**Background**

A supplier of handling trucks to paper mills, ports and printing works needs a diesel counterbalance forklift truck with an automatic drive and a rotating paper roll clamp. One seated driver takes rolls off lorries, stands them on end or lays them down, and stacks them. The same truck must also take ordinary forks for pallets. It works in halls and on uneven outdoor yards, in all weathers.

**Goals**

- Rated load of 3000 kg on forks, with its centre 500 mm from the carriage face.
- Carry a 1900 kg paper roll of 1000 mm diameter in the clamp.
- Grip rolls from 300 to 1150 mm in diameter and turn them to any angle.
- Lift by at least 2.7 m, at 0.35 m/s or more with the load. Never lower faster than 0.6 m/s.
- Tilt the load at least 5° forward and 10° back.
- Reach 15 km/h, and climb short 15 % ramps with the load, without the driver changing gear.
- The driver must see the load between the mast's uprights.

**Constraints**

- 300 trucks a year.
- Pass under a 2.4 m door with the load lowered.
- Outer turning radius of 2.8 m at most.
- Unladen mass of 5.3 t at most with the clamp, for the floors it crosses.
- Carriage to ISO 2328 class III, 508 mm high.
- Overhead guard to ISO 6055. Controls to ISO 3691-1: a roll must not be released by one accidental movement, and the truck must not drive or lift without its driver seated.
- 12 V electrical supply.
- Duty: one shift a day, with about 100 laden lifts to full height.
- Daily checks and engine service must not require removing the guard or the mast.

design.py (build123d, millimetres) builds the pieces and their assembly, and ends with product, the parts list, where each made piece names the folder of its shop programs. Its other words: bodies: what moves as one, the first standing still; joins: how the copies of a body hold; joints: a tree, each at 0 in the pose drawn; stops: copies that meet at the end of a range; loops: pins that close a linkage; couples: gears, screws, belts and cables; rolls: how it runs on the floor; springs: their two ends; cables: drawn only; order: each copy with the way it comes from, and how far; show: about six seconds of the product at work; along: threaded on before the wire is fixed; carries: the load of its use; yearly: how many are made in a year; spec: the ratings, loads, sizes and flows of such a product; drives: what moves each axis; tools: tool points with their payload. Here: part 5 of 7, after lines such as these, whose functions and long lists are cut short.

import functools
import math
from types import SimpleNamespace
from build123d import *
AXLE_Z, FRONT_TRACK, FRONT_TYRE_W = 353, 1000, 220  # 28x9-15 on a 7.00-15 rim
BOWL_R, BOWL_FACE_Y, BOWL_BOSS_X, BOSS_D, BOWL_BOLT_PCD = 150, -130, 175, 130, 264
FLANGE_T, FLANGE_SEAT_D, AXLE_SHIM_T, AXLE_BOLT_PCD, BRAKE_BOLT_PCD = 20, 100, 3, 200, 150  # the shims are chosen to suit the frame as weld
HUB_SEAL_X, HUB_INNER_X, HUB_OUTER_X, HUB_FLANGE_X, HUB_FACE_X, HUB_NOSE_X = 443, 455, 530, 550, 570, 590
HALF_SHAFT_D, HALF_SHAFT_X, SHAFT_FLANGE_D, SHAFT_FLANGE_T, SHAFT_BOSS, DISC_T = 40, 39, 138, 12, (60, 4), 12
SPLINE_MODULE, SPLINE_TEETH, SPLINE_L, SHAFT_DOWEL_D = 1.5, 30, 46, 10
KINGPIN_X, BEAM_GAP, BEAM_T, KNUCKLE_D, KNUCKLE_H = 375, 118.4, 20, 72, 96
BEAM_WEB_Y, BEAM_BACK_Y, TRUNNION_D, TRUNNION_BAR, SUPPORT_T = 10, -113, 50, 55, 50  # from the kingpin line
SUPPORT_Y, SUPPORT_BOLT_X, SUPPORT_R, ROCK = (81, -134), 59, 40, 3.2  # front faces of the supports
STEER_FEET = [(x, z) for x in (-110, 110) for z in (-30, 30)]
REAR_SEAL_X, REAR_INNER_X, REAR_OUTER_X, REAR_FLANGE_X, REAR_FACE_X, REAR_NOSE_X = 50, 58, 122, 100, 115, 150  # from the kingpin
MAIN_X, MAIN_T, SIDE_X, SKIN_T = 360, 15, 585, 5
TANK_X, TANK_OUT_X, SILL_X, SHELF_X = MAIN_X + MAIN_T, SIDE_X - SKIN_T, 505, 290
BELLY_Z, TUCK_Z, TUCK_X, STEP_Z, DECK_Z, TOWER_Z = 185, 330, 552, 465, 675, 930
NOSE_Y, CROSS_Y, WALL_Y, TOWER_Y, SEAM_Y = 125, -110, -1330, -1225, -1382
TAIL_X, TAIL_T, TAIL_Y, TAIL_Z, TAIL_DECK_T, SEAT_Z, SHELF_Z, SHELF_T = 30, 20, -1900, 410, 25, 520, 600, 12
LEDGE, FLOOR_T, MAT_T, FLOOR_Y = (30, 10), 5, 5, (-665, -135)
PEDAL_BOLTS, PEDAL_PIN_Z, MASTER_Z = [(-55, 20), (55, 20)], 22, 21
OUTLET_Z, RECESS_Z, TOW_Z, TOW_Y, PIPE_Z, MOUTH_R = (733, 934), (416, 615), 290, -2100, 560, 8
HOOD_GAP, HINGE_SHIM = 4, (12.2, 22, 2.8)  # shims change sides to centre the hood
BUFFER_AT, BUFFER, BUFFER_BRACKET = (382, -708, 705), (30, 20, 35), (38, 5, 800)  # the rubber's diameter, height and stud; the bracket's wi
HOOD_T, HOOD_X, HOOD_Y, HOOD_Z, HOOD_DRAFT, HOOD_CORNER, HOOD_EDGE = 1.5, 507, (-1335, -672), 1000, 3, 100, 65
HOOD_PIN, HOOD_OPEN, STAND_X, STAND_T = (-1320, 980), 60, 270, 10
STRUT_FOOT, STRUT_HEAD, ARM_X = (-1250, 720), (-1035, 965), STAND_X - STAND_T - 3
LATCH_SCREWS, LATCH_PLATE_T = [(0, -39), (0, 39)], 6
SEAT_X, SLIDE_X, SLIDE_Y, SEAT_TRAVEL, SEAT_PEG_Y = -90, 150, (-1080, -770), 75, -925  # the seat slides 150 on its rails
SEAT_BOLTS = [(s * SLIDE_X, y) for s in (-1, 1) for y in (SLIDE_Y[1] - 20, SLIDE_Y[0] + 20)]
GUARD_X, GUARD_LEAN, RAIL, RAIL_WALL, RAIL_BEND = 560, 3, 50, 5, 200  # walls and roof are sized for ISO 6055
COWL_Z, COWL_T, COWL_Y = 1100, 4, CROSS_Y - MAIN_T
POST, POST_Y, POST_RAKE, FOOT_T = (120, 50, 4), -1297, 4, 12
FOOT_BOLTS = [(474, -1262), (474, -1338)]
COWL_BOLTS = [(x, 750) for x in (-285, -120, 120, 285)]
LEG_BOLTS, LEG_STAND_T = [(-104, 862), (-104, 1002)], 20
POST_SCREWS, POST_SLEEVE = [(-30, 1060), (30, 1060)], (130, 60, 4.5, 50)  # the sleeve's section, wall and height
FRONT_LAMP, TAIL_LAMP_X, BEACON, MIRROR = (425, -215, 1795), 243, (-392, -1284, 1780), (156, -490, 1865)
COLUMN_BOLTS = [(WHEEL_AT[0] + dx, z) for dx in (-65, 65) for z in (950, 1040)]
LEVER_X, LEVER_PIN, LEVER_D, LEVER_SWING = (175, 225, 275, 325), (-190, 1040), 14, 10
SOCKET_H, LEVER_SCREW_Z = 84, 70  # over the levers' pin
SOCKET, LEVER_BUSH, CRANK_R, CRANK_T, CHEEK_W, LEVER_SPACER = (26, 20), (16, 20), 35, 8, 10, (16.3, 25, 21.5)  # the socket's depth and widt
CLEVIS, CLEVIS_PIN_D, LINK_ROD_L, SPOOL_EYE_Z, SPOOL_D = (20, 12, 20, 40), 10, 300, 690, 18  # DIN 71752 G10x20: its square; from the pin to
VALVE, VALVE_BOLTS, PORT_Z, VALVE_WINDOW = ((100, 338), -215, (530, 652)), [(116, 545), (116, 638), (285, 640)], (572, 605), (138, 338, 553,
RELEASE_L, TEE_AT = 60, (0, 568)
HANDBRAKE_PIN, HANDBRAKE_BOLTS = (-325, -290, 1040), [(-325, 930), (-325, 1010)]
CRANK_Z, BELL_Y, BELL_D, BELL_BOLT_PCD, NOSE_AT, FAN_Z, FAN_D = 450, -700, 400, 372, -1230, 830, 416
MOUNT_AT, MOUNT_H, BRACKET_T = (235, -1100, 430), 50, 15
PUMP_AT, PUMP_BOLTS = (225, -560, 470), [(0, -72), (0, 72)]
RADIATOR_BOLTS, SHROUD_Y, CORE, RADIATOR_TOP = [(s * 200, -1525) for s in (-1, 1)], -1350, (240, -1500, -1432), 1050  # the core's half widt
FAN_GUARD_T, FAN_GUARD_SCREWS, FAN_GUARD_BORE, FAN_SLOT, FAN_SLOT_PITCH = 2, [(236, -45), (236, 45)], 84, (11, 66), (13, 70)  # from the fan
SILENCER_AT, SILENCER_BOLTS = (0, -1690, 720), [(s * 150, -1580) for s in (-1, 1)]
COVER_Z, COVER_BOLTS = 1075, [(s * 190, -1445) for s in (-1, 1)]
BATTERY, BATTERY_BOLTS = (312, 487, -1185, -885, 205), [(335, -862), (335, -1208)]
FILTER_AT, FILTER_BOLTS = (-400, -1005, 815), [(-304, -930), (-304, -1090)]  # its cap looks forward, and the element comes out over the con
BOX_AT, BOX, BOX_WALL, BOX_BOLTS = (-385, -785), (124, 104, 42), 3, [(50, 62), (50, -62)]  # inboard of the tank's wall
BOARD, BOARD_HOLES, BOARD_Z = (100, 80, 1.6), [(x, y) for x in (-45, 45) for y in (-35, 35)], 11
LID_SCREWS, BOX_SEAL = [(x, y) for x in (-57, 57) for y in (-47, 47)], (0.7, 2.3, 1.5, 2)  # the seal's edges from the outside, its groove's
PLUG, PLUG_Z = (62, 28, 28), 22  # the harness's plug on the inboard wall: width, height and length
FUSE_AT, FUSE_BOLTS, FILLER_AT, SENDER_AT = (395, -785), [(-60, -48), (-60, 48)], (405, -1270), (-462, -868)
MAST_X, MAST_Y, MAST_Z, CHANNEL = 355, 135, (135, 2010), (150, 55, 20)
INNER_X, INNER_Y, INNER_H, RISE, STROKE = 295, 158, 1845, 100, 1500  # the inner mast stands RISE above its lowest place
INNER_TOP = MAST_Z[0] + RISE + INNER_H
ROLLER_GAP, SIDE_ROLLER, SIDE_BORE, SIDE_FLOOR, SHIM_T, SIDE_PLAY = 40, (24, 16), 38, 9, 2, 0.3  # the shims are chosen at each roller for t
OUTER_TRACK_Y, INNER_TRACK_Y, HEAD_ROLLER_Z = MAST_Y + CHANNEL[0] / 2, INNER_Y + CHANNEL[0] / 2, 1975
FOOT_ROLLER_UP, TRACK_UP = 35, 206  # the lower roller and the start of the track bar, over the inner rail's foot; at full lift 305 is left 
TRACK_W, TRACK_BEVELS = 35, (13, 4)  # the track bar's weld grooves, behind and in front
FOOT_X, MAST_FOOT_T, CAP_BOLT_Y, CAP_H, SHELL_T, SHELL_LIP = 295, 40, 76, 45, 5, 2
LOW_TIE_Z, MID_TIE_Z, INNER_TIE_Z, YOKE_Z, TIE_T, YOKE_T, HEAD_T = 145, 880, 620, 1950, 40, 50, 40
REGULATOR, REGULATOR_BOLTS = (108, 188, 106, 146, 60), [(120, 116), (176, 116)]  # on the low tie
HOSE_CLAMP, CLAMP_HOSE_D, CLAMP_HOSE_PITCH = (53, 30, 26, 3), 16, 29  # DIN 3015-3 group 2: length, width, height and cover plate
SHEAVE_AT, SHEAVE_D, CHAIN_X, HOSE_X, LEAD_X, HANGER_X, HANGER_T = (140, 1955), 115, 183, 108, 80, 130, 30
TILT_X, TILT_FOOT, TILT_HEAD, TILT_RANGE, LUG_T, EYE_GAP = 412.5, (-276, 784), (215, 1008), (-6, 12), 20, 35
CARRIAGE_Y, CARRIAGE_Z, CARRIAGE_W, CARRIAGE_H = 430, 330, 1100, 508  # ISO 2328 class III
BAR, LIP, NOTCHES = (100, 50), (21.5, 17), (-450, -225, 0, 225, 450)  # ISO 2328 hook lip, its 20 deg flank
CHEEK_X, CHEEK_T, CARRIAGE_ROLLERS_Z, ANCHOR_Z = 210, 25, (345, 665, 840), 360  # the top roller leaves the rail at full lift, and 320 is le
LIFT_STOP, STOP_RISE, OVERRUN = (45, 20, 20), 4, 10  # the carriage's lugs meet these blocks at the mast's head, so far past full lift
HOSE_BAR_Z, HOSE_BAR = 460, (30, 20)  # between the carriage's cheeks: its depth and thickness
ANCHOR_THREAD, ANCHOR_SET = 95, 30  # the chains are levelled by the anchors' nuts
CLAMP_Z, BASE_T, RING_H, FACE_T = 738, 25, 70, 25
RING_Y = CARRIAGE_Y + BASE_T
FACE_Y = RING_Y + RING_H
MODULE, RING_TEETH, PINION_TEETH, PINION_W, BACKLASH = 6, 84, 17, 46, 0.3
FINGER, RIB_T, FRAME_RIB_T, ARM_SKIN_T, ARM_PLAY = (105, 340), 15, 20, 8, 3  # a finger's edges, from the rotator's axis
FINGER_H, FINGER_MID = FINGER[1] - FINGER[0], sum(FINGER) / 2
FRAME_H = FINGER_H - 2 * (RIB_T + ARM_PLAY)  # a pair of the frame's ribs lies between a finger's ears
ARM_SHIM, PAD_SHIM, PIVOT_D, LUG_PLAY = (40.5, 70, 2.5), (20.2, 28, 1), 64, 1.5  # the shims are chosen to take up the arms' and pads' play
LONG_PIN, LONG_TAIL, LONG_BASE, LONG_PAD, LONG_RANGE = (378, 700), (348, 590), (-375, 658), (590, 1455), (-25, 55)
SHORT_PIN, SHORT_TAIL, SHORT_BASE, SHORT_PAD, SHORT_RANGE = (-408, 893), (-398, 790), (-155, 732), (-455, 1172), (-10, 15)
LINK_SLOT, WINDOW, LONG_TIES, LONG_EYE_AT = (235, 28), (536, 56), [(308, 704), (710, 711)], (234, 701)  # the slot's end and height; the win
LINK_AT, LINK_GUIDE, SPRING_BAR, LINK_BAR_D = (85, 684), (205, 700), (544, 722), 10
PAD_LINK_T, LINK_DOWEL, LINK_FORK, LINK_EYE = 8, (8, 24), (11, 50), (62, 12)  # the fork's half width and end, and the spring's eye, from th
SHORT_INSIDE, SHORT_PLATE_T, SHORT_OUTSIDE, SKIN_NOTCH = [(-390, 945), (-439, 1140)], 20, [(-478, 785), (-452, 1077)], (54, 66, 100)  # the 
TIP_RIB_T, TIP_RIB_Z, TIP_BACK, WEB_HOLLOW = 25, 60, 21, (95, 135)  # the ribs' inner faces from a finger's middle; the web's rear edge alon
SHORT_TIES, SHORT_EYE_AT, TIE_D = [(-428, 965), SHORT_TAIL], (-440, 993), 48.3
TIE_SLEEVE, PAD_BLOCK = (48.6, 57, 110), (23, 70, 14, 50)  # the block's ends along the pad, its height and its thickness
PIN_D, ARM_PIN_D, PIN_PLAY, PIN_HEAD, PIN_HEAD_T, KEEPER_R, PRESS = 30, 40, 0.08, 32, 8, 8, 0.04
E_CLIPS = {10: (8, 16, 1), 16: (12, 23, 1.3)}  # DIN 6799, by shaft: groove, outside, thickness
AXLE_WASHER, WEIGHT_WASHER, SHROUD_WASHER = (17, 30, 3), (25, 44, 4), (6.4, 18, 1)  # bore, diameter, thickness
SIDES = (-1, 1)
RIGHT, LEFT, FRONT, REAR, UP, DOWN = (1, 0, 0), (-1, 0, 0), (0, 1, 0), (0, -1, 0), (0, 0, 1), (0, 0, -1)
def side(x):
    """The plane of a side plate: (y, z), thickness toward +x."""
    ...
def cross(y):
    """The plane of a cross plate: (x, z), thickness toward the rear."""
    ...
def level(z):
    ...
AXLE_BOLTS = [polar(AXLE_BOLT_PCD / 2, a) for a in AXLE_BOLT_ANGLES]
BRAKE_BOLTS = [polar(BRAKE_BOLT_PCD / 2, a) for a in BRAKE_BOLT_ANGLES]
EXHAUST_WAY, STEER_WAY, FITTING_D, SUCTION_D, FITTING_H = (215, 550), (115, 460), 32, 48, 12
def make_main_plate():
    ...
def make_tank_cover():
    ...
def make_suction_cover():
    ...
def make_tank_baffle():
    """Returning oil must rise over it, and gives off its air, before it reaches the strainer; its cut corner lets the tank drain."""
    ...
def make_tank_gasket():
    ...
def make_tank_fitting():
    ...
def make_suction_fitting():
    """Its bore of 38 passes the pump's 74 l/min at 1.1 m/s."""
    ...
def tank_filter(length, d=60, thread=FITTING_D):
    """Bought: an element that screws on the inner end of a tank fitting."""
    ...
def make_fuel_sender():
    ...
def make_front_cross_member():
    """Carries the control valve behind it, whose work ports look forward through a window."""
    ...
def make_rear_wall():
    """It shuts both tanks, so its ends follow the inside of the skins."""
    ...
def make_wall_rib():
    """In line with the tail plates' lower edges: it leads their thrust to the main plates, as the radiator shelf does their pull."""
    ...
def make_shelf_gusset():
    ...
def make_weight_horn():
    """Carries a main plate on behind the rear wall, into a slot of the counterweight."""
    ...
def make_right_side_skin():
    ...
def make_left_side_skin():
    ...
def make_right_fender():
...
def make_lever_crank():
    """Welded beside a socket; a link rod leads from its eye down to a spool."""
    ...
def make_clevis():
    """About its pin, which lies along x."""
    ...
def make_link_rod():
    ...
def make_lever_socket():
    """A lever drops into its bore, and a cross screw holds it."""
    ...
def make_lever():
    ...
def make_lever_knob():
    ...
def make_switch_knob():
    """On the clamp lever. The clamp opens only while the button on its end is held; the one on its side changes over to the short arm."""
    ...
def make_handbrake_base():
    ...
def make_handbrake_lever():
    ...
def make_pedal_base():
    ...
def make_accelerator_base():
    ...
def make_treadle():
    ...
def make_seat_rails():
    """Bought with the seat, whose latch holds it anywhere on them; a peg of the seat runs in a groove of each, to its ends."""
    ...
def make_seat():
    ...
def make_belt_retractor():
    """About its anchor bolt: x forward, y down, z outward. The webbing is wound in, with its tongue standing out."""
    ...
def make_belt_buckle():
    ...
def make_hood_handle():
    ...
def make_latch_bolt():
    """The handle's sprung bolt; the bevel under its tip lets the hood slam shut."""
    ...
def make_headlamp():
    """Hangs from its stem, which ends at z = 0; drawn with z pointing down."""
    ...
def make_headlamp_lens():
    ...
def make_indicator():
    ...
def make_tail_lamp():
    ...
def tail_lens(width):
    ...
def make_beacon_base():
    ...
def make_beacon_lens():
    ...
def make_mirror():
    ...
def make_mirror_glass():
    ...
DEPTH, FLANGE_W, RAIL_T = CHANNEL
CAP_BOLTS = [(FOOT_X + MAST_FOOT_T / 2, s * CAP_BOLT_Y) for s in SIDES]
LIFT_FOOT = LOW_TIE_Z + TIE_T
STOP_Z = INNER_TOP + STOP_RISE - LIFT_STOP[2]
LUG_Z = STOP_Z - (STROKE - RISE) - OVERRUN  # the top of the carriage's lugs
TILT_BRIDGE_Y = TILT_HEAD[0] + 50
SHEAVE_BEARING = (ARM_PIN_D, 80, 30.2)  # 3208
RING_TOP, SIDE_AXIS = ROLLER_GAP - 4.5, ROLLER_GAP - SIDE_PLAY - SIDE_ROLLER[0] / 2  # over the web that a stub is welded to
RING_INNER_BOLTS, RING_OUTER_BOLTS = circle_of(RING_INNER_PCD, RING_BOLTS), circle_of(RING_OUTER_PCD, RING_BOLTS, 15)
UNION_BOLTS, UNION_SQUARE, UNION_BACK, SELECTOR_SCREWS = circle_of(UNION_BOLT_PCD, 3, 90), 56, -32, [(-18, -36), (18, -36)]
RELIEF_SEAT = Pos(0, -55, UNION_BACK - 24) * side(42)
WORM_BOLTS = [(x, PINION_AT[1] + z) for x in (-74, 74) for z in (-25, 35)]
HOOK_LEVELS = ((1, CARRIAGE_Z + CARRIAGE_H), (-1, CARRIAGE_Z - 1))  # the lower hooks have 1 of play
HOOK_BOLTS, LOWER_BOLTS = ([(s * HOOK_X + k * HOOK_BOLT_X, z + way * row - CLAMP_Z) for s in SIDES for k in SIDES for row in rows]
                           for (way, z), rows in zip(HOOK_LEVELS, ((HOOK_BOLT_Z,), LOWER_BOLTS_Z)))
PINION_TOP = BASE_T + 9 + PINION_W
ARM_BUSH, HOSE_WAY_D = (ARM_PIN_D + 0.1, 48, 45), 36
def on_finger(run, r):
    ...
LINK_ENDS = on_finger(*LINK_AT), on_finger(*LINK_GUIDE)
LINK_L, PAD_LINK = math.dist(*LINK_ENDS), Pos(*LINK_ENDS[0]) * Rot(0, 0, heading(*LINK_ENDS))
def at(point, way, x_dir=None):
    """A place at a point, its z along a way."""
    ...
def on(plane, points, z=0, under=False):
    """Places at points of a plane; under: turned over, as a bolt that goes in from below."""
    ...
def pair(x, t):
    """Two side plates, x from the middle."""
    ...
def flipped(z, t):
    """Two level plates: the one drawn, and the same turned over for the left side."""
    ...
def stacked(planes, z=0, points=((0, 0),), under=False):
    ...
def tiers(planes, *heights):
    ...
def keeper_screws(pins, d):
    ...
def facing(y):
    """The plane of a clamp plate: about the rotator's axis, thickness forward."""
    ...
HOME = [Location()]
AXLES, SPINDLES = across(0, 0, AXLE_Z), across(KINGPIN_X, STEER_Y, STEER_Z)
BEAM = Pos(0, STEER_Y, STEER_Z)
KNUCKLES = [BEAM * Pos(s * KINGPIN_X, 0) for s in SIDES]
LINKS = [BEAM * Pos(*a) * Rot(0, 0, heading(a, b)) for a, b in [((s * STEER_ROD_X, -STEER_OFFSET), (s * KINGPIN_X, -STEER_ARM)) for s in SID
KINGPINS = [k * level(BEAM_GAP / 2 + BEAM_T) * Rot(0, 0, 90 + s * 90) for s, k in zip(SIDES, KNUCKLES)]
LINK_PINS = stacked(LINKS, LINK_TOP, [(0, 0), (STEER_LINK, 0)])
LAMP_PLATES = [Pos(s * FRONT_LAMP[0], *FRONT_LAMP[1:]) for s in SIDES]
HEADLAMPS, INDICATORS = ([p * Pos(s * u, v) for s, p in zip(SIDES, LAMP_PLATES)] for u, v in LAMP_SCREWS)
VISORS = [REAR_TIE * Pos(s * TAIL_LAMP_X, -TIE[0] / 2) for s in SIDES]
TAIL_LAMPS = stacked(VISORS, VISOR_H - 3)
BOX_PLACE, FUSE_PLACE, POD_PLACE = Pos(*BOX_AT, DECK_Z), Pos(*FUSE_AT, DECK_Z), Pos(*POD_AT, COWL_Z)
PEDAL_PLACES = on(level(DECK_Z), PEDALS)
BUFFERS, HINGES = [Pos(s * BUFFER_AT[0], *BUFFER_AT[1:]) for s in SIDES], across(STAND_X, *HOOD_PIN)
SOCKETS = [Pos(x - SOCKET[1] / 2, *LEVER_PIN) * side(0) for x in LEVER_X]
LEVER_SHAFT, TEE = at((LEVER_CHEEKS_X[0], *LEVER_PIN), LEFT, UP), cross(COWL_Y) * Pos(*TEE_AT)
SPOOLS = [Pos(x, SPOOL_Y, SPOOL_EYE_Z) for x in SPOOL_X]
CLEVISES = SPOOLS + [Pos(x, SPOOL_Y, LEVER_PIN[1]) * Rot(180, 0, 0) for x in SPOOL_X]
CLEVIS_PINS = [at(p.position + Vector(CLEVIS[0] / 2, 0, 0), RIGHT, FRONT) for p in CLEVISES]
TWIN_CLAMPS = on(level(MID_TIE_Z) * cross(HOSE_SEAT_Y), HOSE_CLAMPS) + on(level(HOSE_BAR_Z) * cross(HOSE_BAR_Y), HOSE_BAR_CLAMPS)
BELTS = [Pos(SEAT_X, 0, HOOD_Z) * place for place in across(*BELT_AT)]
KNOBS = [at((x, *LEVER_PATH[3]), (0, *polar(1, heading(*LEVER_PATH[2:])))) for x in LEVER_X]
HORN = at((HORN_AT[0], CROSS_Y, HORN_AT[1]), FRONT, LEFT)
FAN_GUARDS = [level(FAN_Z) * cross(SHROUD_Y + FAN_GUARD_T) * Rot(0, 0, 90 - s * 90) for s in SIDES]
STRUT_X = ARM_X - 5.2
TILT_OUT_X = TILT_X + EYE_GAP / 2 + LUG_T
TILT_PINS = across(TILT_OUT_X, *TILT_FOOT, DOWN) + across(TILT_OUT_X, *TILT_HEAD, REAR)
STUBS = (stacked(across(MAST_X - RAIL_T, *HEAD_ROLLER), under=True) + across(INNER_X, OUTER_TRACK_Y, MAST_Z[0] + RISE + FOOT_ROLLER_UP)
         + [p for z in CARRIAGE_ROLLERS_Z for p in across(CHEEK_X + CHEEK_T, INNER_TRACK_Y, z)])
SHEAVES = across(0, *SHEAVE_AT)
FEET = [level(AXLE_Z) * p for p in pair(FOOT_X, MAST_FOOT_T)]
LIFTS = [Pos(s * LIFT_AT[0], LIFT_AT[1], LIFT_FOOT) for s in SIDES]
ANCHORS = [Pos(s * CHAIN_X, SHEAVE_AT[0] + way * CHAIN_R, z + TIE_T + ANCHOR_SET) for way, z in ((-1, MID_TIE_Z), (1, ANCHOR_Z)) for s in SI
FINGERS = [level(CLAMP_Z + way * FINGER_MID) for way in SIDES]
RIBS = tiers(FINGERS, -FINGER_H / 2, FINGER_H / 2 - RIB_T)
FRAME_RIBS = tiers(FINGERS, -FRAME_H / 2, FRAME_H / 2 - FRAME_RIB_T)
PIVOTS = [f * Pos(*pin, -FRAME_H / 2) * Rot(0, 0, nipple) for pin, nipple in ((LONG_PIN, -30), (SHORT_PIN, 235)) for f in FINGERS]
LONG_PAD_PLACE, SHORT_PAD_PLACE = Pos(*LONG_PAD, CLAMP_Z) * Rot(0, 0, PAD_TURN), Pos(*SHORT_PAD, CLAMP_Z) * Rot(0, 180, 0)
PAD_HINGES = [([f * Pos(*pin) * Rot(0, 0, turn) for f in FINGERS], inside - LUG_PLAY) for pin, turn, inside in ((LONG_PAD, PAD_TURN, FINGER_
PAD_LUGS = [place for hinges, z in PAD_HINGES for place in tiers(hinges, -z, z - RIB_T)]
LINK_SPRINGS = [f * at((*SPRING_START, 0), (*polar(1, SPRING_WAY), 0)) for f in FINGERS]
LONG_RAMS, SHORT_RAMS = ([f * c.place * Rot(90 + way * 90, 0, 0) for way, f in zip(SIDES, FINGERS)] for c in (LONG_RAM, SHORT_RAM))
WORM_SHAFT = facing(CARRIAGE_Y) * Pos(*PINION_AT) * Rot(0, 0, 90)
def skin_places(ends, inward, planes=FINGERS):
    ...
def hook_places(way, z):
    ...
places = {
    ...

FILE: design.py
    "Hood": HOME, "Hood arm": pair(ARM_X, STAND_T), "Seat plate": [level(HOOD_Z - HOOD_T - 4)], "Hood handle": [HOOD_HANDLE], "Latch bolt": [HOOD_HANDLE], "Hood grommet": [Pos(*SEAT_LEAD, HOOD_Z - HOOD_T)],
    "Seat rails": [Pos(SEAT_X, 0, HOOD_Z)], "Seat": [Pos(SEAT_X, 0, HOOD_Z)], "Seat bolt": on(Pos(SEAT_X, 0, HOOD_Z - HOOD_T - 4), SEAT_BOLTS, under=True),
    "Belt retractor": BELTS[:1], "Belt buckle": BELTS[1:], "Belt bolt": stacked(BELTS, 4),
    "Latch plate": [HOOD_HANDLE * level(-HOOD_T - LATCH_PLATE_T)], "Latch screw": on(HOOD_HANDLE, LATCH_SCREWS, 4),
    "Hinge screw": stacked(HINGES, -HINGE_SHOULDER, under=True), "Hinge shim": tiers(HINGES, 0.1 - HINGE_SHOULDER, -0.1 - HINGE_SHIM[2]),
    "Shoulder screw": [at((ARM_X - STRUT_SHOULDER, *p), LEFT) for p in (STRUT_FOOT, STRUT_HEAD)],
    "Buffer bracket": [Pos(s * BUFFER_AT[0], 0) for s in SIDES], "Hood buffer": stacked(BUFFERS, DECK_Z - BUFFER_AT[2]), "Buffer nut": stacked(BUFFERS, under=True) + stacked(BUFFERS, BUFFER_BRACKET[1]),
    "Strut tube": [side(STRUT_X) * STRUT_RAM.place], "Strut rod": [side(STRUT_X) * STRUT_RAM.place],
    "Radiator cover": HOME, "Cover bolt": on(level(COVER_Z + 2), COVER_BOLTS),
    # guard and lamps
    "Guard rail": [guard_side(s) * side(-s * RAIL / 2) for s in SIDES], "Rail plug": [guard_side(s) * Pos(-s * RAIL / 2, 0) * ROOF * Rot(90, 0, 0) for s in SIDES],
    "Left post": [post_place(-1)], "Right post": [post_place(1)], "Post foot": flipped(TOWER_Z, FOOT_T),
    "Left post sleeve": [post_place(-1)], "Right post sleeve": [post_place(1)], "Post screw": on(post_place(1) * side(-RAIL / 2), POST_SCREWS, under=True),
    "Leg bolt": [guard_side(s) * at((0, *p), (s, 0, 0)) for s in SIDES for p in LEG_BOLTS],
    "Foot bolt": on(level(TOWER_Z + FOOT_T), [(s * x, y) for s in SIDES for x, y in FOOT_BOLTS]),
    "Rear tie": [REAR_TIE], "Front tie": [FRONT_TIE], "Roof": HOME,
    "Left cowl leg": [guard_side(-1) * side(0)], "Right cowl leg": [guard_side(1) * side(0)],
    "Leg cap": [guard_side(s) * Pos(-s * LEG_W / 2, 0, LEG_EDGES[2][1]) for s in SIDES], "Cowl": [cross(COWL_Y)], "Cowl bolt": on(cross(COWL_BACK), COWL_BOLTS),
    "Lamp bracket": [LAMP_PLATES[0] * level(5) * Rot(0, 180, 0), LAMP_PLATES[1]], "Visor": VISORS, "Beacon bracket": [Pos(*BEACON)],
    "Headlamp": [p * Rot(0, 180, 0) for p in HEADLAMPS], "Headlamp lens": [p * Rot(0, 180, 0) for p in HEADLAMPS], "Indicator": stacked(INDICATORS, 5),
    "Lamp bolt": stacked(HEADLAMPS, 5) + stacked(INDICATORS + [Pos(*BEACON)], under=True),
    "Tail lamp": TAIL_LAMPS, "Red lens": TAIL_LAMPS, "Tail lamp screw": stacked(VISORS, VISOR_H, VISOR_SCREWS),
    "Amber lens": [p * Pos(s * 72, 0) for s, p in zip(SIDES, TAIL_LAMPS)], "White lens": [p * Pos(-s * 72, 0) for s, p in zip(SIDES, TAIL_LAMPS)],
    "Beacon base": [Pos(*BEACON) * level(5)], "Beacon lens": [Pos(*BEACON) * level(5)],
    "Mirror pad": [MIRROR_FOOT], "Mirror": HOME, "Mirror glass": [Pos(*MIRROR)], "Mirror screw": stacked([MIRROR_FOOT], -6, under=True),
    # controls
    "Column bracket": HOME, "Steering column": HOME, "Steering shaft": [COLUMN], "Handwheel": [COLUMN], "Handwheel hub": [COLUMN], "Handwheel nut": [COLUMN * level(HUB_Z[1])], "Horn button": [COLUMN],
    "Column shroud": [COLUMN], "Shroud washer": on(COLUMN, SHROUD_SCREWS, SHROUD_Z[1]), "Shroud screw": on(COLUMN, SHROUD_SCREWS, SHROUD_Z[1] + SHROUD_WASHER[2]),
    "Column switch": [COLUMN], "Switch screw": [COLUMN * SWITCH_SCREW],
    "Stalk": [COLUMN * Rot(0, 0, 90 - s * 90) * Pos(STALK_X, 0, STALK_Z) for s in SIDES],
    "Instrument pod": [POD_PLACE], "Pod screw": on(POD_PLACE, POD_SCREWS, -COWL_T, True),
    "Control valve": HOME, "Spool": SPOOLS, "Valve bolt": on(cross(CROSS_Y), VALVE_BOLTS, under=True), "Release valve": HOME, "Release screw": on(cross(COWL_Y + RELEASE_L), RELEASE_SCREWS, under=True),
    "Clevis": CLEVISES, "Clevis nut": stacked(CLEVISES, CLEVIS[3]), "Clevis pin": CLEVIS_PINS, "Clevis clip": stacked(CLEVIS_PINS, -CLEVIS[0] - 0.25 - E_CLIPS[CLEVIS_PIN_D][2]),
    "Link rod": stacked(SPOOLS, (LEVER_PIN[1] - SPOOL_EYE_Z + LINK_ROD_L) / 2), "Brake tee": [TEE], "Tee bolt": [TEE * level(6)],
    "Lever cheek": [side(x) for x in LEVER_CHEEKS_X], "Lever shaft": [LEVER_SHAFT], "Shaft clip": [LEVER_SHAFT * level(-LEVER_SHAFT_GRIP - 0.05 - E_CLIPS[LEVER_BUSH[0]][2])],
    "Lever spacer": stacked(SOCKETS, -CRANK_T - 0.25 - LEVER_SPACER[2]) + [SOCKETS[-1] * level(SOCKET[1] + 0.25)],
    "Lever socket": SOCKETS, "Lever bush": SOCKETS, "Lever crank": stacked(SOCKETS, -CRANK_T), "Lever": [side(x) for x in LEVER_X],
    "Lever screw": [Pos(x, *LEVER_PIN) * at((0, -SOCKET[0] / 2, LEVER_SCREW_Z), REAR) for x in LEVER_X], "Lever knob": KNOBS[:3], "Switch knob": KNOBS[3:],
    "Handbrake base": HOME, "Handbrake lever": [Pos(*HANDBRAKE_PIN)], "Control bolt": on(cross(COWL_Y), COLUMN_BOLTS + HANDBRAKE_BOLTS, under=True),
    "Pedal base": PEDAL_PLACES[:2], "Treadle": stacked(PEDAL_PLACES[:2], PEDAL_PIN_Z), "Accelerator base": PEDAL_PLACES[2:], "Accelerator treadle": stacked(PEDAL_PLACES[2:], PEDAL_PIN_Z),
    "Pedal bolt": stacked(PEDAL_PLACES, 6, PEDAL_BOLTS), "Pedal nut": stacked(PEDAL_PLACES, -FLOOR_T, PEDAL_BOLTS, True),
    # engine bay
    "Transmission": HOME, "Side gear": AXLES, "Carrier bolt": on(level(AXLE_Z) * cross(BOWL_FACE_Y - 18), BOWL_BOLTS),
    "Engine": HOME, "Fan": [at((0, NOSE_AT, FAN_Z), REAR)], "Bell bolt": on(cross(BELL_Y + 14), BELL_BOLTS, under=True),
    "Engine mount": (MOUNTS := [Pos(s * MOUNT_AT[0], *MOUNT_AT[1:]) for s in SIDES]), "Mount bolt": stacked(MOUNTS, -BRACKET_T, under=True) + stacked(MOUNTS, MOUNT_H + BRACKET_T),
    "Pump": HOME, "Pump bolt": on(cross(PUMP_AT[1] + 14), PUMP_SCREWS, under=True),
    "Radiator": HOME, "Silencer": HOME, "Shelf bolt": on(level(SHELF_Z + SHELF_T + 6), RADIATOR_BOLTS + SILENCER_BOLTS), "Tail pipe": [at((0, PIPE_Y[0], PIPE_Z), REAR)],
    "Fan guard": FAN_GUARDS, "Fan guard screw": stacked(FAN_GUARDS, 0, FAN_GUARD_SCREWS, True),
    "Air filter": HOME, "Battery": HOME, "Deck bolt": on(level(DECK_Z + 5), FILTER_BOLTS) + on(level(DECK_Z + 6), BATTERY_BOLTS),
    "Horn": [HORN], "Horn bolt": [HORN * level(3)], "Fuse box": [FUSE_PLACE], "Control box": [BOX_PLACE], "Box screw": on(FUSE_PLACE, FUSE_BOLTS, 5) + on(BOX_PLACE, BOX_BOLTS, 4),
    "Interlock board": [BOX_PLACE * level(BOARD_Z)], "Control lid": [BOX_PLACE * level(BOX[2])], "Lid seal": [BOX_PLACE * level(BOX[2] - BOX_SEAL[2])],
    "Box plug": [BOX_PLACE * PLUG_SEAT], "Plug screw": [BOX_PLACE * PLUG_SEAT * level(PLUG[2])],
    "Tapping screw": on(BOX_PLACE, BOARD_HOLES, BOARD_Z + BOARD[2]) + on(BOX_PLACE, LID_SCREWS, BOX[2] + 2),
    # drive axle
    "Axle bowl": [level(AXLE_Z)], "Axle tube": AXLES, "Axle flange": stacked(AXLES, FLANGE_X - FLANGE_T), "Axle shim": stacked(AXLES, TANK_X),
    "Axle washer": stacked(AXLES, MAIN_X, AXLE_BOLTS, True), "Axle bolt": stacked(AXLES, MAIN_X - AXLE_WASHER[2], AXLE_BOLTS, True),
    "Brake": AXLES, "Brake bolt": stacked(AXLES, FLANGE_X + 6, BRAKE_BOLTS), "Brake drum": AXLES, "Front hub": AXLES, "Front seal": stacked(AXLES, HUB_SEAL_X),
    "Front inner cone": stacked(AXLES, HUB_INNER_X), "Front inner cup": stacked(AXLES, HUB_INNER_X), "Front outer cone": stacked(AXLES, HUB_OUTER_X), "Front outer cup": stacked(AXLES, HUB_OUTER_X),
    "Front lock nut": stacked(AXLES, HUB_OUTER_X + FRONT_BEARINGS[1][2]), "Front stud": stacked(AXLES, HUB_FLANGE_X - 12, FRONT_STUDS, True),
    "Half shaft": AXLES, "Shaft dowel": stacked(AXLES, HUB_NOSE_X - 18, SHAFT_DOWELS), "Shaft bolt": stacked(AXLES, HUB_NOSE_X + SHAFT_FLANGE_T, SHAFT_BOLTS),
    "Front rim": AXLES, "Front tyre": AXLES, "Front nut": stacked(AXLES, HUB_FACE_X + DISC_T, FRONT_STUDS),
    # steer axle
    "Beam plate": [BEAM * level(-BEAM_GAP / 2 - BEAM_T), BEAM * level(BEAM_GAP / 2)], "Beam web": [BEAM * cross(BEAM_WEB_Y + BEAM_T)], "Beam back": [BEAM * cross(BEAM_BACK_Y)],
    "Trunnion": [BEAM * at((0, BEAM_WEB_Y, 0), FRONT), BEAM * at((0, BEAM_BACK_Y, 0), REAR)], "Rock stop": [BEAM * Pos(0, -45, BEAM_GAP / 2 + BEAM_T) * p for p in pair(68, BEAM_T)],
    "Axle support": [BEAM * cross(y) for y in SUPPORT_Y], "Support bush": [BEAM * cross(y) for y in SUPPORT_Y], "Support bolt": on(level(TAIL_Z - 25), SUPPORT_BOLTS, under=True),
    "Steering barrel": [BEAM], "Steering rod": [BEAM], "Cylinder bolt": on(BEAM * cross(BEAM_WEB_Y + BEAM_T), STEER_FEET, under=True),
    "Knuckle": SPINDLES,
    "King bush": tiers(KNUCKLES, -KNUCKLE_H / 2, KNUCKLE_H / 2 - KING_BUSH[2]), "Thrust bearing": tiers(KNUCKLES, -BEAM_GAP / 2, BEAM_GAP / 2 - 11),
    "Kingpin": KINGPINS, "Kingpin keeper": keeper_screws(KINGPINS, PIN_D),
    "Steering link": tiers(LINKS, -LINK_TOP, LINK_TOP - LINK_T), "Link pin": LINK_PINS, "Link bush": stacked(LINK_PINS, -LINK_TOP - BEAM_T / 2), "Link circlip": stacked(LINK_PINS, -2 * LINK_TOP - 1.2),
    "Grease nipple": stacked(LINK_PINS, 6) + [p * side(KNUCKLE_D / 2 - 0.1) for p in SPINDLES] + [p * level(FRAME_H / 2) * side(PIVOT_D / 2) for p in PIVOTS],
    "Rear hub": SPINDLES, "Rear seal": stacked(SPINDLES, REAR_SEAL_X), "Rear inner cone": stacked(SPINDLES, REAR_INNER_X), "Rear inner cup": stacked(SPINDLES, REAR_INNER_X),
    "Rear outer cone": stacked(SPINDLES, REAR_OUTER_X), "Rear outer cup": stacked(SPINDLES, REAR_OUTER_X), "Rear lock nut": stacked(SPINDLES, REAR_OUTER_X + REAR_BEARINGS[1][2]),
    "Rear stud": stacked(SPINDLES, REAR_FLANGE_X, REAR_STUDS, True), "Hub cap": SPINDLES, "Rear rim": SPINDLES, "Rear tyre": SPINDLES, "Rear nut": stacked(SPINDLES, REAR_FACE_X + 10, REAR_STUDS),
    # mast
    "Left outer rail": [Pos(-MAST_X, OUTER_TRACK_Y, MAST_Z[0])], "Right outer rail": [Pos(MAST_X, OUTER_TRACK_Y, MAST_Z[0])],
    "Low tie": [level(LOW_TIE_Z)], "Mid tie": [level(MID_TIE_Z)], "Head yoke": [level(YOKE_Z)],
    "Flow regulator": [level(LIFT_FOOT)], "Regulator bolt": on(level(LIFT_FOOT + REGULATOR[4]), REGULATOR_BOLTS), "Hose clamp": TWIN_CLAMPS, "Hose clamp bolt": stacked(TWIN_CLAMPS, sum(HOSE_CLAMP[2:])),

    "Mast foot": FEET, "Mast cap": FEET, "Mast shell": FEET + [p * Rot(0, 0, 180) for p in FEET], "Cap bolt": on(level(AXLE_Z - CAP_H), [(s * x, y) for s in SIDES for x, y in CAP_BOLTS], under=True),
    "Tilt block": pair(MAST_X, TILT_X - EYE_GAP / 2 - MAST_X), "Tilt cheek": pair(TILT_X + EYE_GAP / 2, LUG_T), "Tilt bridge": on(cross(TILT_BRIDGE_Y + 15), [(x, TILT_HEAD[1]) for x in (-TILT_OUT_X, MAST_X)]),
    "Tilt barrel": [side(s * TILT_X) * TILT_RAM.place for s in SIDES], "Tilt rod": [side(s * TILT_X) * TILT_RAM.place for s in SIDES], "Tilt pin": TILT_PINS, "Tilt keeper": keeper_screws(TILT_PINS, PIN_D),
    "Roller stub": STUBS, "Roller ring": STUBS, "Mast roller": STUBS, "Roller shim": stacked(STUBS, SIDE_FLOOR), "Side carrier": STUBS, "Side roller": [p * level(SIDE_AXIS) * side(0) for p in STUBS],
    "Lift stop": [Pos(s * x, INNER_Y + DEPTH + y, z) for x, y, z in ((INNER_X - FLANGE_W / 2 - 3, 0, STOP_Z), (CHEEK_X + CHEEK_T + LIFT_STOP[0] / 2, 4, LUG_Z - LIFT_STOP[2])) for s in SIDES],
    "Lift barrel": LIFTS, "Lift rod": LIFTS, "Barrel bolt": stacked(LIFTS, -TIE_T, under=True), "Rod bolt": stacked(LIFTS, INNER_TOP - LIFT_FOOT),
    "Inner rail": [Pos(s * INNER_X, INNER_TRACK_Y, MAST_Z[0] + RISE) * Rot(0, 0, 90 - s * 90) for s in SIDES],
    "Track bar": [Pos(0, INNER_Y + RAIL_T / 2) * p * Pos(INNER_X + TRACK_W / 2, 0) for p in flipped(MAST_Z[0] + RISE + TRACK_UP, INNER_H - TRACK_UP)],
    "Inner head": [level(INNER_TOP - HEAD_T)], "Inner tie": on(cross(INNER_Y + RAIL_T), [(0, INNER_TIE_Z)]), "Sheave hanger": pair(HANGER_X, HANGER_T),
    "Sheave pin": SHEAVES, "Sheave spacer": stacked(SHEAVES, HANGER_X + HANGER_T), "Hose pulley": SHEAVES, "Chain sheave": stacked(SHEAVES, CHAIN_X),
    "Sheave inner ring": stacked(SHEAVES, CHAIN_X - SHEAVE_BEARING[2] / 2), "Sheave outer ring": stacked(SHEAVES, CHAIN_X - SHEAVE_BEARING[2] / 2), "Circlip": stacked(SHEAVES, CHAIN_X + SHEAVE_BEARING[2] / 2),
    "Chain anchor": ANCHORS, "Anchor lock nut": stacked(ANCHORS, -ANCHOR_SET), "Anchor nut": stacked(ANCHORS, -ANCHOR_SET - TIE_T, under=True),
    "Carriage bar": [Pos(0, CARRIAGE_Y, CARRIAGE_Z + BAR[0]) * Rot(0, 180, 0), Pos(0, CARRIAGE_Y, CARRIAGE_Z + CARRIAGE_H - BAR[0])],
    "Carriage post": [Pos(s * (CARRIAGE_W / 2 - 20), CARRIAGE_Y - BAR[1] / 2, CARRIAGE_Z + BAR[0]) for s in SIDES], "Carriage cheek": pair(CHEEK_X, CHEEK_T), "Anchor lug": flipped(ANCHOR_Z, TIE_T),
    "Hose bar": [level(HOSE_BAR_Z)],
    # clamp
    "Clamp base": [facing(CARRIAGE_Y)], "Hook": hook_places(*HOOK_LEVELS[0]), "Lower hook": hook_places(*HOOK_LEVELS[1]), "Lower hook bolt": on(facing(RING_Y), LOWER_BOLTS),
    "Hook bolt": on(facing(RING_Y), HOOK_BOLTS), "Centre key": [facing(CARRIAGE_Y - 20) * Pos(0, CARRIAGE_Z + CARRIAGE_H - CLAMP_Z)], "Gear guard": [facing(RING_Y)], "Pinion guard": [facing(RING_Y)],
    "Ring inner": [facing(RING_Y)], "Ring outer": [facing(RING_Y)], "Ring screw": on(facing(RING_Y), RING_INNER_BOLTS, RING_H - 23),
    "Worm box": [facing(CARRIAGE_Y)], "Worm shaft": [WORM_SHAFT], "Worm bolt": on(facing(RING_Y), WORM_BOLTS),
    "Pinion": [WORM_SHAFT * level(PINION_TOP - PINION_W)], "Pinion washer": [WORM_SHAFT * level(PINION_TOP)], "Pinion bolt": [WORM_SHAFT * level(PINION_TOP + 5)],
    "Union body": [facing(CARRIAGE_Y)], "Union rotor": [facing(CARRIAGE_Y)], "Union bolt": on(facing(RING_Y + 12), UNION_BOLTS),
    "Selector valve": [facing(CARRIAGE_Y)], "Selector screw": on(facing(CARRIAGE_Y), SELECTOR_SCREWS, UNION_BACK - 48, True), "Arm relief": [facing(CARRIAGE_Y) * RELIEF_SEAT],
    "Faceplate": [facing(FACE_Y)], "Face bolt": on(facing(FACE_Y + FACE_T), RING_OUTER_BOLTS),
    "Frame rib": FRAME_RIBS[1:3], "Frame cover": FRAME_RIBS[::3], "Frame skin": [level(CLAMP_Z)],
    "Pivot tube": PIVOTS, "Arm bush": tiers(PIVOTS, 0, FRAME_H - ARM_BUSH[2]), "Arm shim": tiers(PIVOTS, -ARM_SHIM[2], FRAME_H),
    "Arm pin": [place for pin in (LONG_PIN, LONG_TAIL, SHORT_PIN, SHORT_TAIL) for place in stacked(FINGERS, 0.5 - FINGER_H / 2, [pin])],
    "Foot pin": stacked(FINGERS, 0.5 - FRAME_H / 2, [LONG_BASE, SHORT_BASE]),
    "Long rib": RIBS, "Long inner skin": FINGERS, "Long outer skin": FINGERS, "Short rib": RIBS, "Short plate": skin_places(SHORT_INSIDE, 90), "Short skin": skin_places(SHORT_OUTSIDE, -90),
    "Tip rib": tiers(FINGERS, -TIP_RIB_Z - TIP_RIB_T, TIP_RIB_Z), "Arm web": skin_places(SHORT_INSIDE, 90, [level(CLAMP_Z)]),
    "Arm tie": on(level(CLAMP_Z - FINGER[0]), [on_finger(*p) for p in LONG_TIES] + SHORT_TIES), "Tie sleeve": on(level(CLAMP_Z - TIE_SLEEVE[2] / 2), [on_finger(*p) for p in LONG_TIES]),
    "Lifting eye": [Pos(*p, CLAMP_Z + way * FINGER[1]) * Rot(90 - way * 90, 0, 0) * side(-10) for p in (on_finger(*LONG_EYE_AT), SHORT_EYE_AT) for way in SIDES],
    "Long pad": [LONG_PAD_PLACE], "Long facing": [LONG_PAD_PLACE], "Short pad": [SHORT_PAD_PLACE], "Short facing": [SHORT_PAD_PLACE],
    "Pad lug": PAD_LUGS, "Pad bush": PAD_LUGS, "Pad shim": [place for hinges, z in PAD_HINGES for place in tiers(hinges, -z - PAD_SHIM[2], z)],
    "Pad tube": stacked(PAD_LUGS[4::2], RIB_T), "Pad block": [SHORT_PAD_PLACE * level(way * FINGER_MID - PAD_BLOCK[3] / 2) for way in SIDES],
    "Long pad pin": stacked(FINGERS, 0.5 - FINGER_H / 2, [LONG_PAD]), "Short pad pin": stacked(FINGERS, 0.5 - TIP_RIB_Z - TIP_RIB_T, [SHORT_PAD]),
    "Pad link": [f * PAD_LINK * level(-PAD_LINK_T / 2) for f in FINGERS], "Link lug": tiers(PAD_HINGES[0][0], -1.5 * PAD_LINK_T - 0.6, PAD_LINK_T / 2 + 0.6),
    "Link dowel": stacked(FINGERS, -LINK_DOWEL[1] / 2, LINK_ENDS[:1]), "Link bar": stacked(FINGERS, RIB_T - FINGER_H / 2, [LINK_ENDS[1], on_finger(*SPRING_BAR)]), "Link spring": LINK_SPRINGS,
    "Long barrel": LONG_RAMS, "Long rod": LONG_RAMS, "Valve cap": [p * at((-40, 0, 0), LEFT) for p in LONG_RAMS], "Short barrel": SHORT_RAMS, "Short rod": SHORT_RAMS,
}
BOLTS = {  # ISO 4017, class 10.9, set with thread locker: thread and length
    "Floor bolt": (8, 16), "Weight bolt": (24, 130), "Seat bolt": (8, 20), "Cover bolt": (8, 16), "Foot bolt": (12, 30), "Cowl bolt": (12, 20), "Lamp bolt": (8, 16), "Control bolt": (10, 20),
    "Pedal bolt": (8, 20), "Carrier bolt": (12, 35), "Bell bolt": (10, 30), "Mount bolt": (12, 30), "Pump bolt": (12, 30), "Shelf bolt": (8, 16), "Deck bolt": (8, 16), "Axle bolt": (16, 40),
    "Brake bolt": (16, 25), "Front stud": (20, 65), "Shaft bolt": (10, 30), "Support bolt": (16, 45), "Cylinder bolt": (12, 40), "Kingpin keeper": (8, 20), "Rear stud": (16, 45), "Cap bolt": (16, 70),
    "Tilt keeper": (8, 20), "Barrel bolt": (16, 60), "Rod bolt": (16, 70), "Hook bolt": (16, 50), "Worm bolt": (12, 40), "Pinion bolt": (12, 25), "Union bolt": (10, 30),
    "Face bolt": (12, 45), "Tank bolt": (8, 20), "Leg bolt": (12, 25), "Belt bolt": (10, 25), "Horn bolt": (8, 16), "Lower hook bolt": (12, 50),
    "Valve bolt": (10, 35), "Tee bolt": (8, 20), "Regulator bolt": (8, 80), "Hose clamp bolt": (8, 45)}
SCREWS = {"Tail lamp screw": (6, 12), "Mirror screw": (6, 12), "Shroud screw": (6, 12), "Switch screw": (4, 16), "Pod screw": (6, 16), "Box screw": (6, 12), "Ring screw": (12, 65),
          "Fan guard screw": (6, 12), "Latch screw": (6, 12), "Post screw": (6, 8), "Lever screw": (6, 20), "Selector screw": (6, 60), "Release screw": (6, 70), "Plug screw": (4, 35)}  # ISO 4762
NUTS = {"Handwheel nut": 16, "Front nut": 20, "Rear nut": 16, "Anchor nut": 20, "Pedal nut": 8}  # ISO 4032; wheel nuts have a cone seat
THIN_NUTS = {"Anchor lock nut": 20, "Buffer nut": 10, "Clevis nut": 10}  # ISO 4035


def placed(name, piece):
    return [place * piece for place in places[name]]


if __name__ == "__main__":
    assembly = Compound(children=[
        *placed("Main plate", make_main_plate()),  # Main plate
        *placed("Front cross member", make_front_cross_member()),  # Front cross member
        *placed("Rear wall", make_rear_wall()),  # Rear wall
        *placed("Wall rib", make_wall_rib()),  # Wall rib
        *placed("Shelf gusset", make_shelf_gusset()),  # Shelf gusset
        *placed("Weight horn", make_weight_horn()),  # Weight horn
        *placed("Tower", make_tower()),  # Tower
        *placed("Leg stand", make_leg_stand()),  # Leg stand
        *placed("Left side skin", make_left_side_skin()),  # Left side skin
        *placed("Right side skin", make_right_side_skin()),  # Right side skin
        *placed("Left fender", make_left_fender()),  # Left fender
        *placed("Right fender", make_right_fender()),  # Right fender
        *placed("Step plate", make_step_plate()),  # Step plate
        *placed("Step wall", make_step_wall()),  # Step wall
        *placed("Step tread", make_step_tread()),  # Step tread
        *placed("Sill", make_sill()),  # Sill
        *placed("Fuel tank top", make_fuel_tank_top()),  # Fuel tank top
        *placed("Oil tank top", make_oil_tank_top()),  # Oil tank top
        *placed("Tower cap", make_tower_cap()),  # Tower cap
        *placed("Left pocket", make_left_pocket()),  # Left pocket
        *placed("Right pocket", make_right_pocket()),  # Right pocket
        *placed("Filler tray", make_filler_tray()),  # Filler tray
        *placed("Pocket tray", make_pocket_tray()),  # Pocket tray
        *placed("Tank baffle", make_tank_baffle()),  # Tank baffle
        *placed("Tilt lug", make_tilt_lug()),  # Tilt lug
        *placed("Lug spacer", make_lug_spacer()),  # Lug spacer
        *placed("Tail plate", make_tail_plate()),  # Tail plate
        *placed("Tail deck", make_tail_deck()),  # Tail deck
        *placed("Tail end", make_tail_end()),  # Tail end
        *placed("Radiator shelf", make_radiator_shelf()),  # Radiator shelf
        *placed("Engine bracket", make_engine_bracket()),  # Engine bracket
        *placed("Floor ledge", make_floor_ledge()),  # Floor ledge
        *placed("Hood stand", make_hood_stand()),  # Hood stand
        *placed("Strut lug", make_strut_lug()),  # Strut lug
        *placed("Striker", make_striker()),  # Striker
        *placed("Floor plate", make_floor_plate()),  # Floor plate
        *placed("Floor hatch", make_floor_hatch()),  # Floor hatch
        *placed("Floor mat", make_floor_mat()),  # Floor mat
        *placed("Floor bolt", hex_bolt(*BOLTS["Floor bolt"])),  # Floor bolt
        *placed("Floor grommet", grommet(FLOOR_T)),  # Floor grommet
        *placed("Tank fitting", make_tank_fitting()),  # Tank fitting
        *placed("Fuel return", make_tank_fitting()),  # Fuel return
        *placed("Suction fitting", make_suction_fitting()),  # Suction fitting
        *placed("Tank cover", make_tank_cover()),  # Tank cover
        *placed("Suction cover", make_suction_cover()),  # Suction cover
        *placed("Tank gasket", make_tank_gasket()),  # Tank gasket
        *placed("Tank bolt", hex_bolt(*BOLTS["Tank bolt"])),  # Tank bolt
        *placed("Strainer", tank_filter(130)),  # Strainer
        *placed("Oil strainer", tank_filter(190, 80, SUCTION_D)),  # Oil strainer
        *placed("Return filter", tank_filter(170)),  # Return filter
        *placed("Fuel sender", make_fuel_sender()),  # Fuel sender
        *placed("Oil plug", make_oil_plug()),  # Oil plug
        *placed("Breather", make_breather()),  # Breather
        *placed("Filler cap", make_filler_cap()),  # Filler cap
        *placed("Filler neck", make_filler_neck()),  # Filler neck
        *placed("Fuel cap", make_fuel_cap()),  # Fuel cap
        *placed("Counterweight", make_counterweight()),  # Counterweight
        *placed("Weight washer", sleeve(*WEIGHT_WASHER)),  # Weight washer
        *placed("Weight bolt", hex_bolt(*BOLTS["Weight bolt"])),  # Weight bolt
        *placed("Tow pin", make_tow_pin()),  # Tow pin
        *placed("Hood", make_hood()),  # Hood
        *placed("Hood arm", make_hood_arm()),  # Hood arm
        *placed("Buffer bracket", make_buffer_bracket()),  # Buffer bracket
        *placed("Hood buffer", make_hood_buffer()),  # Hood buffer
        *placed("Buffer nut", hex_nut(THIN_NUTS["Buffer nut"], thin=True)),  # Buffer nut
        *placed("Seat plate", make_seat_plate()),  # Seat plate
        *placed("Hood handle", make_hood_handle()),  # Hood handle
        *placed("Latch bolt", make_latch_bolt()),  # Latch bolt
        *placed("Hood grommet", grommet(HOOD_T)),  # Hood grommet
        *placed("Seat rails", make_seat_rails()),  # Seat rails
        *placed("Seat", make_seat()),  # Seat
        *placed("Seat bolt", hex_bolt(*BOLTS["Seat bolt"])),  # Seat bolt
        *placed("Belt retractor", make_belt_retractor()),  # Belt retractor
        *placed("Belt buckle", make_belt_buckle()),  # Belt buckle
        *placed("Belt bolt", hex_bolt(*BOLTS["Belt bolt"])),  # Belt bolt
        *placed("Latch plate", make_latch_plate()),  # Latch plate
        *placed("Latch screw", cap_screw(*SCREWS["Latch screw"])),  # Latch screw
        *placed("Hinge screw", shoulder_screw(HINGE_SHOULDER)),  # Hinge screw
        *placed("Hinge shim", sleeve(*HINGE_SHIM)),  # Hinge shim
        *placed("Shoulder screw", shoulder_screw(STRUT_SHOULDER)),  # Shoulder screw
        *placed("Strut tube", ram_barrel(STRUT_RAM)),  # Strut tube
        *placed("Strut rod", ram_rod(STRUT_RAM)),  # Strut rod
        *placed("Radiator cover", make_radiator_cover()),  # Radiator cover
        *placed("Cover bolt", hex_bolt(*BOLTS["Cover bolt"])),  # Cover bolt
        *placed("Guard rail", make_guard_rail()),  # Guard rail
        *placed("Rail plug", make_rail_plug()),  # Rail plug
        *placed("Left post", make_left_post()),  # Left post
        *placed("Right post", make_right_post()),  # Right post
        *placed("Post foot", make_post_foot()),  # Post foot
        *placed("Left post sleeve", make_left_post_sleeve()),  # Left post sleeve
        *placed("Right post sleeve", make_right_post_sleeve()),  # Right post sleeve
        *placed("Post screw", cap_screw(*SCREWS["Post screw"])),  # Post screw
        *placed("Leg bolt", hex_bolt(*BOLTS["Leg bolt"])),  # Leg bolt
        *placed("Foot bolt", hex_bolt(*BOLTS["Foot bolt"])),  # Foot bolt
        *placed("Rear tie", make_rear_tie()),  # Rear tie
        *placed("Front tie", make_front_tie()),  # Front tie
        *placed("Roof", make_roof()),  # Roof
        *placed("Left cowl leg", make_left_cowl_leg()),  # Left cowl leg
        *placed("Right cowl leg", make_right_cowl_leg()),  # Right cowl leg
        *placed("Leg cap", make_leg_cap()),  # Leg cap
        *placed("Cowl", make_cowl()),  # Cowl
        *placed("Cowl bolt", hex_bolt(*BOLTS["Cowl bolt"])),  # Cowl bolt
        *placed("Lamp bracket", make_lamp_bracket()),  # Lamp bracket
        *placed("Visor", make_visor()),  # Visor
        *placed("Beacon bracket", make_beacon_bracket()),  # Beacon bracket
        *placed("Headlamp", make_headlamp()),  # Headlamp
        *placed("Headlamp lens", make_headlamp_lens()),  # Headlamp lens
        *placed("Indicator", make_indicator()),  # Indicator
        *placed("Lamp bolt", hex_bolt(*BOLTS["Lamp bolt"])),  # Lamp bolt
        *placed("Tail lamp", make_tail_lamp()),  # Tail lamp
        *placed("Red lens", tail_lens(86)),  # Red lens
        *placed("Tail lamp screw", cap_screw(*SCREWS["Tail lamp screw"])),  # Tail lamp screw
        *placed("Amber lens", tail_lens(54)),  # Amber lens
        *placed("White lens", tail_lens(54)),  # White lens
        *placed("Beacon base", make_beacon_base()),  # Beacon base
        *placed("Beacon lens", make_beacon_lens()),  # Beacon lens
        *placed("Mirror pad", make_mirror_pad()),  # Mirror pad
        *placed("Mirror", make_mirror()),  # Mirror
        *placed("Mirror glass", make_mirror_glass()),  # Mirror glass
        *placed("Mirror screw", cap_screw(*SCREWS["Mirror screw"])),  # Mirror screw
        *placed("Column bracket", make_column_bracket()),  # Column bracket
        *placed("Steering column", make_steering_column()),  # Steering column
        *placed("Steering shaft", make_steering_shaft()),  # Steering shaft
        *placed("Handwheel", make_handwheel()),  # Handwheel
        *placed("Handwheel hub", make_handwheel_hub()),  # Handwheel hub
        *placed("Horn button", make_horn_button()),  # Horn button
        *placed("Handwheel nut", hex_nut(NUTS["Handwheel nut"])),  # Handwheel nut
        *placed("Column shroud", make_column_shroud()),  # Column shroud
        *placed("Shroud washer", sleeve(*SHROUD_WASHER)),  # Shroud washer
        *placed("Shroud screw", cap_screw(*SCREWS["Shroud screw"])),  # Shroud screw
        *placed("Column switch", make_column_switch()),  # Column switch
        *placed("Switch screw", cap_screw(*SCREWS["Switch screw"])),  # Switch screw
        *placed("Stalk", make_stalk()),  # Stalk
        *placed("Instrument pod", make_instrument_pod()),  # Instrument pod
        *placed("Pod screw", cap_screw(*SCREWS["Pod screw"])),  # Pod screw
        *placed("Control valve", make_control_valve()),  # Control valve
        *placed("Spool", make_spool()),  # Spool
        *placed("Valve bolt", hex_bolt(*BOLTS["Valve bolt"])),  # Valve bolt
        *placed("Release valve", make_release_valve()),  # Release valve
        *placed("Release screw", cap_screw(*SCREWS["Release screw"])),  # Release screw
        *placed("Clevis", make_clevis()),  # Clevis
        *placed("Clevis nut", hex_nut(THIN_NUTS["Clevis nut"], thin=True)),  # Clevis nut
        *placed("Clevis pin", clip_pin(CLEVIS_PIN_D, CLEVIS[0] + 0.2)),  # Clevis pin
        *placed("Clevis clip", e_clip(CLEVIS_PIN_D)),  # Clevis clip
        *placed("Link rod", make_link_rod()),  # Link rod
        *placed("Brake tee", make_brake_tee()),  # Brake tee
        *placed("Tee bolt", hex_bolt(*BOLTS["Tee bolt"])),  # Tee bolt
        *placed("Lever cheek", make_lever_cheek()),  # Lever cheek
        *placed("Lever shaft", make_lever_shaft()),  # Lever shaft
        *placed("Shaft clip", e_clip(LEVER_BUSH[0])),  # Shaft clip
        *placed("Lever spacer", sleeve(*LEVER_SPACER)),  # Lever spacer
        *placed("Lever socket", make_lever_socket()),  # Lever socket
        *placed("Lever bush", bush(*LEVER_BUSH, SOCKET[1])),  # Lever bush
        *placed("Lever crank", make_lever_crank()),  # Lever crank
        *placed("Lever", make_lever()),  # Lever
        *placed("Lever screw", cap_screw(*SCREWS["Lever screw"])),  # Lever screw
        *placed("Lever knob", make_lever_knob()),  # Lever knob
        *placed("Switch knob", make_switch_knob()),  # Switch knob
        *placed("Handbrake base", make_handbrake_base()),  # Handbrake base
        *placed("Handbrake lever", make_handbrake_lever()),  # Handbrake lever
        *placed("Control bolt", hex_bolt(*BOLTS["Control bolt"])),  # Control bolt
        *placed("Pedal base", make_pedal_base()),  # Pedal base
        *placed("Treadle", make_treadle()),  # Treadle
        *placed("Accelerator base", make_accelerator_base()),  # Accelerator base
        *placed("Accelerator treadle", make_treadle()),  # Accelerator treadle
        *placed("Pedal bolt", hex_bolt(*BOLTS["Pedal bolt"])),  # Pedal bolt
        *placed("Pedal nut", hex_nut(NUTS["Pedal nut"])),  # Pedal nut
        *placed("Transmission", make_transmission()),  # Transmission
        *placed("Side gear", make_side_gear()),  # Side gear
        *placed("Carrier bolt", hex_bolt(*BOLTS["Carrier bolt"])),  # Carrier bolt
        *placed("Engine", make_engine()),  # Engine
        *placed("Fan", make_fan()),  # Fan
        *placed("Bell bolt", hex_bolt(*BOLTS["Bell bolt"])),  # Bell bolt
        *placed("Engine mount", make_engine_mount()),  # Engine mount
        *placed("Mount bolt", hex_bolt(*BOLTS["Mount bolt"])),  # Mount bolt
        *placed("Pump", make_pump()),  # Pump
        *placed("Pump bolt", hex_bolt(*BOLTS["Pump bolt"])),  # Pump bolt
        *placed("Radiator", make_radiator()),  # Radiator
        *placed("Silencer", make_silencer()),  # Silencer
        *placed("Shelf bolt", hex_bolt(*BOLTS["Shelf bolt"])),  # Shelf bolt
        *placed("Tail pipe", make_tail_pipe()),  # Tail pipe
        *placed("Fan guard", make_fan_guard()),  # Fan guard
        *placed("Fan guard screw", cap_screw(*SCREWS["Fan guard screw"])),  # Fan guard screw
        *placed("Air filter", make_air_filter()),  # Air filter
        *placed("Battery", make_battery()),  # Battery
        *placed("Deck bolt", hex_bolt(*BOLTS["Deck bolt"])),  # Deck bolt
        *placed("Fuse box", make_fuse_box()),  # Fuse box
        *placed("Horn", make_horn()),  # Horn
        *placed("Horn bolt", hex_bolt(*BOLTS["Horn bolt"])),  # Horn bolt
        *placed("Control box", make_control_box()),  # Control box
        *placed("Box screw", cap_screw(*SCREWS["Box screw"])),  # Box screw
        *placed("Interlock board", make_interlock_board()),  # Interlock board
        *placed("Control lid", make_control_lid()),  # Control lid
        *placed("Lid seal", make_lid_seal()),  # Lid seal
        *placed("Box plug", make_box_plug()),  # Box plug
        *placed("Plug screw", cap_screw(*SCREWS["Plug screw"])),  # Plug screw
        *placed("Tapping screw", make_tapping_screw()),  # Tapping screw
        *placed("Axle bowl", make_axle_bowl()),  # Axle bowl
        *placed("Axle tube", make_axle_tube()),  # Axle tube
        *placed("Axle flange", make_axle_flange()),  # Axle flange
        *placed("Axle shim", make_axle_shim()),  # Axle shim
        *placed("Axle washer", sleeve(*AXLE_WASHER)),  # Axle washer
        *placed("Axle bolt", hex_bolt(*BOLTS["Axle bolt"])),  # Axle bolt
        *placed("Brake", make_brake()),  # Brake
        *placed("Brake bolt", hex_bolt(*BOLTS["Brake bolt"])),  # Brake bolt
        *placed("Brake drum", make_brake_drum()),  # Brake drum

        *placed("Front hub", make_front_hub()),  # Front hub
        *placed("Front seal", shaft_seal(90, 120, 11)),  # Front seal
        *placed("Front inner cone", bearing_ring(*FRONT_BEARINGS[0], False, 2)),  # Front inner cone
        *placed("Front inner cup", bearing_ring(*FRONT_BEARINGS[0], True, 2)),  # Front inner cup
        *placed("Front outer cone", bearing_ring(*FRONT_BEARINGS[1], False, -2)),  # Front outer cone
        *placed("Front outer cup", bearing_ring(*FRONT_BEARINGS[1], True, -2)),  # Front outer cup
        *placed("Front lock nut", sleeve(60, 80, 11, 0.5)),  # Front lock nut
        *placed("Front stud", hex_bolt(*BOLTS["Front stud"])),  # Front stud
        *placed("Half shaft", make_half_shaft()),  # Half shaft
        *placed("Shaft dowel", dowel(SHAFT_DOWEL_D, 28)),  # Shaft dowel
        *placed("Shaft bolt", hex_bolt(*BOLTS["Shaft bolt"])),  # Shaft bolt
        *placed("Front rim", make_front_rim()),  # Front rim
        *placed("Front tyre", make_front_tyre()),  # Front tyre
        *placed("Front nut", hex_nut(NUTS["Front nut"])),  # Front nut
        *placed("Beam plate", make_beam_plate()),  # Beam plate
        *placed("Beam web", make_beam_web()),  # Beam web
        *placed("Beam back", make_beam_back()),  # Beam back
        *placed("Trunnion", make_trunnion()),  # Trunnion
        *placed("Rock stop", make_rock_stop()),  # Rock stop
        *placed("Axle support", make_axle_support()),  # Axle support
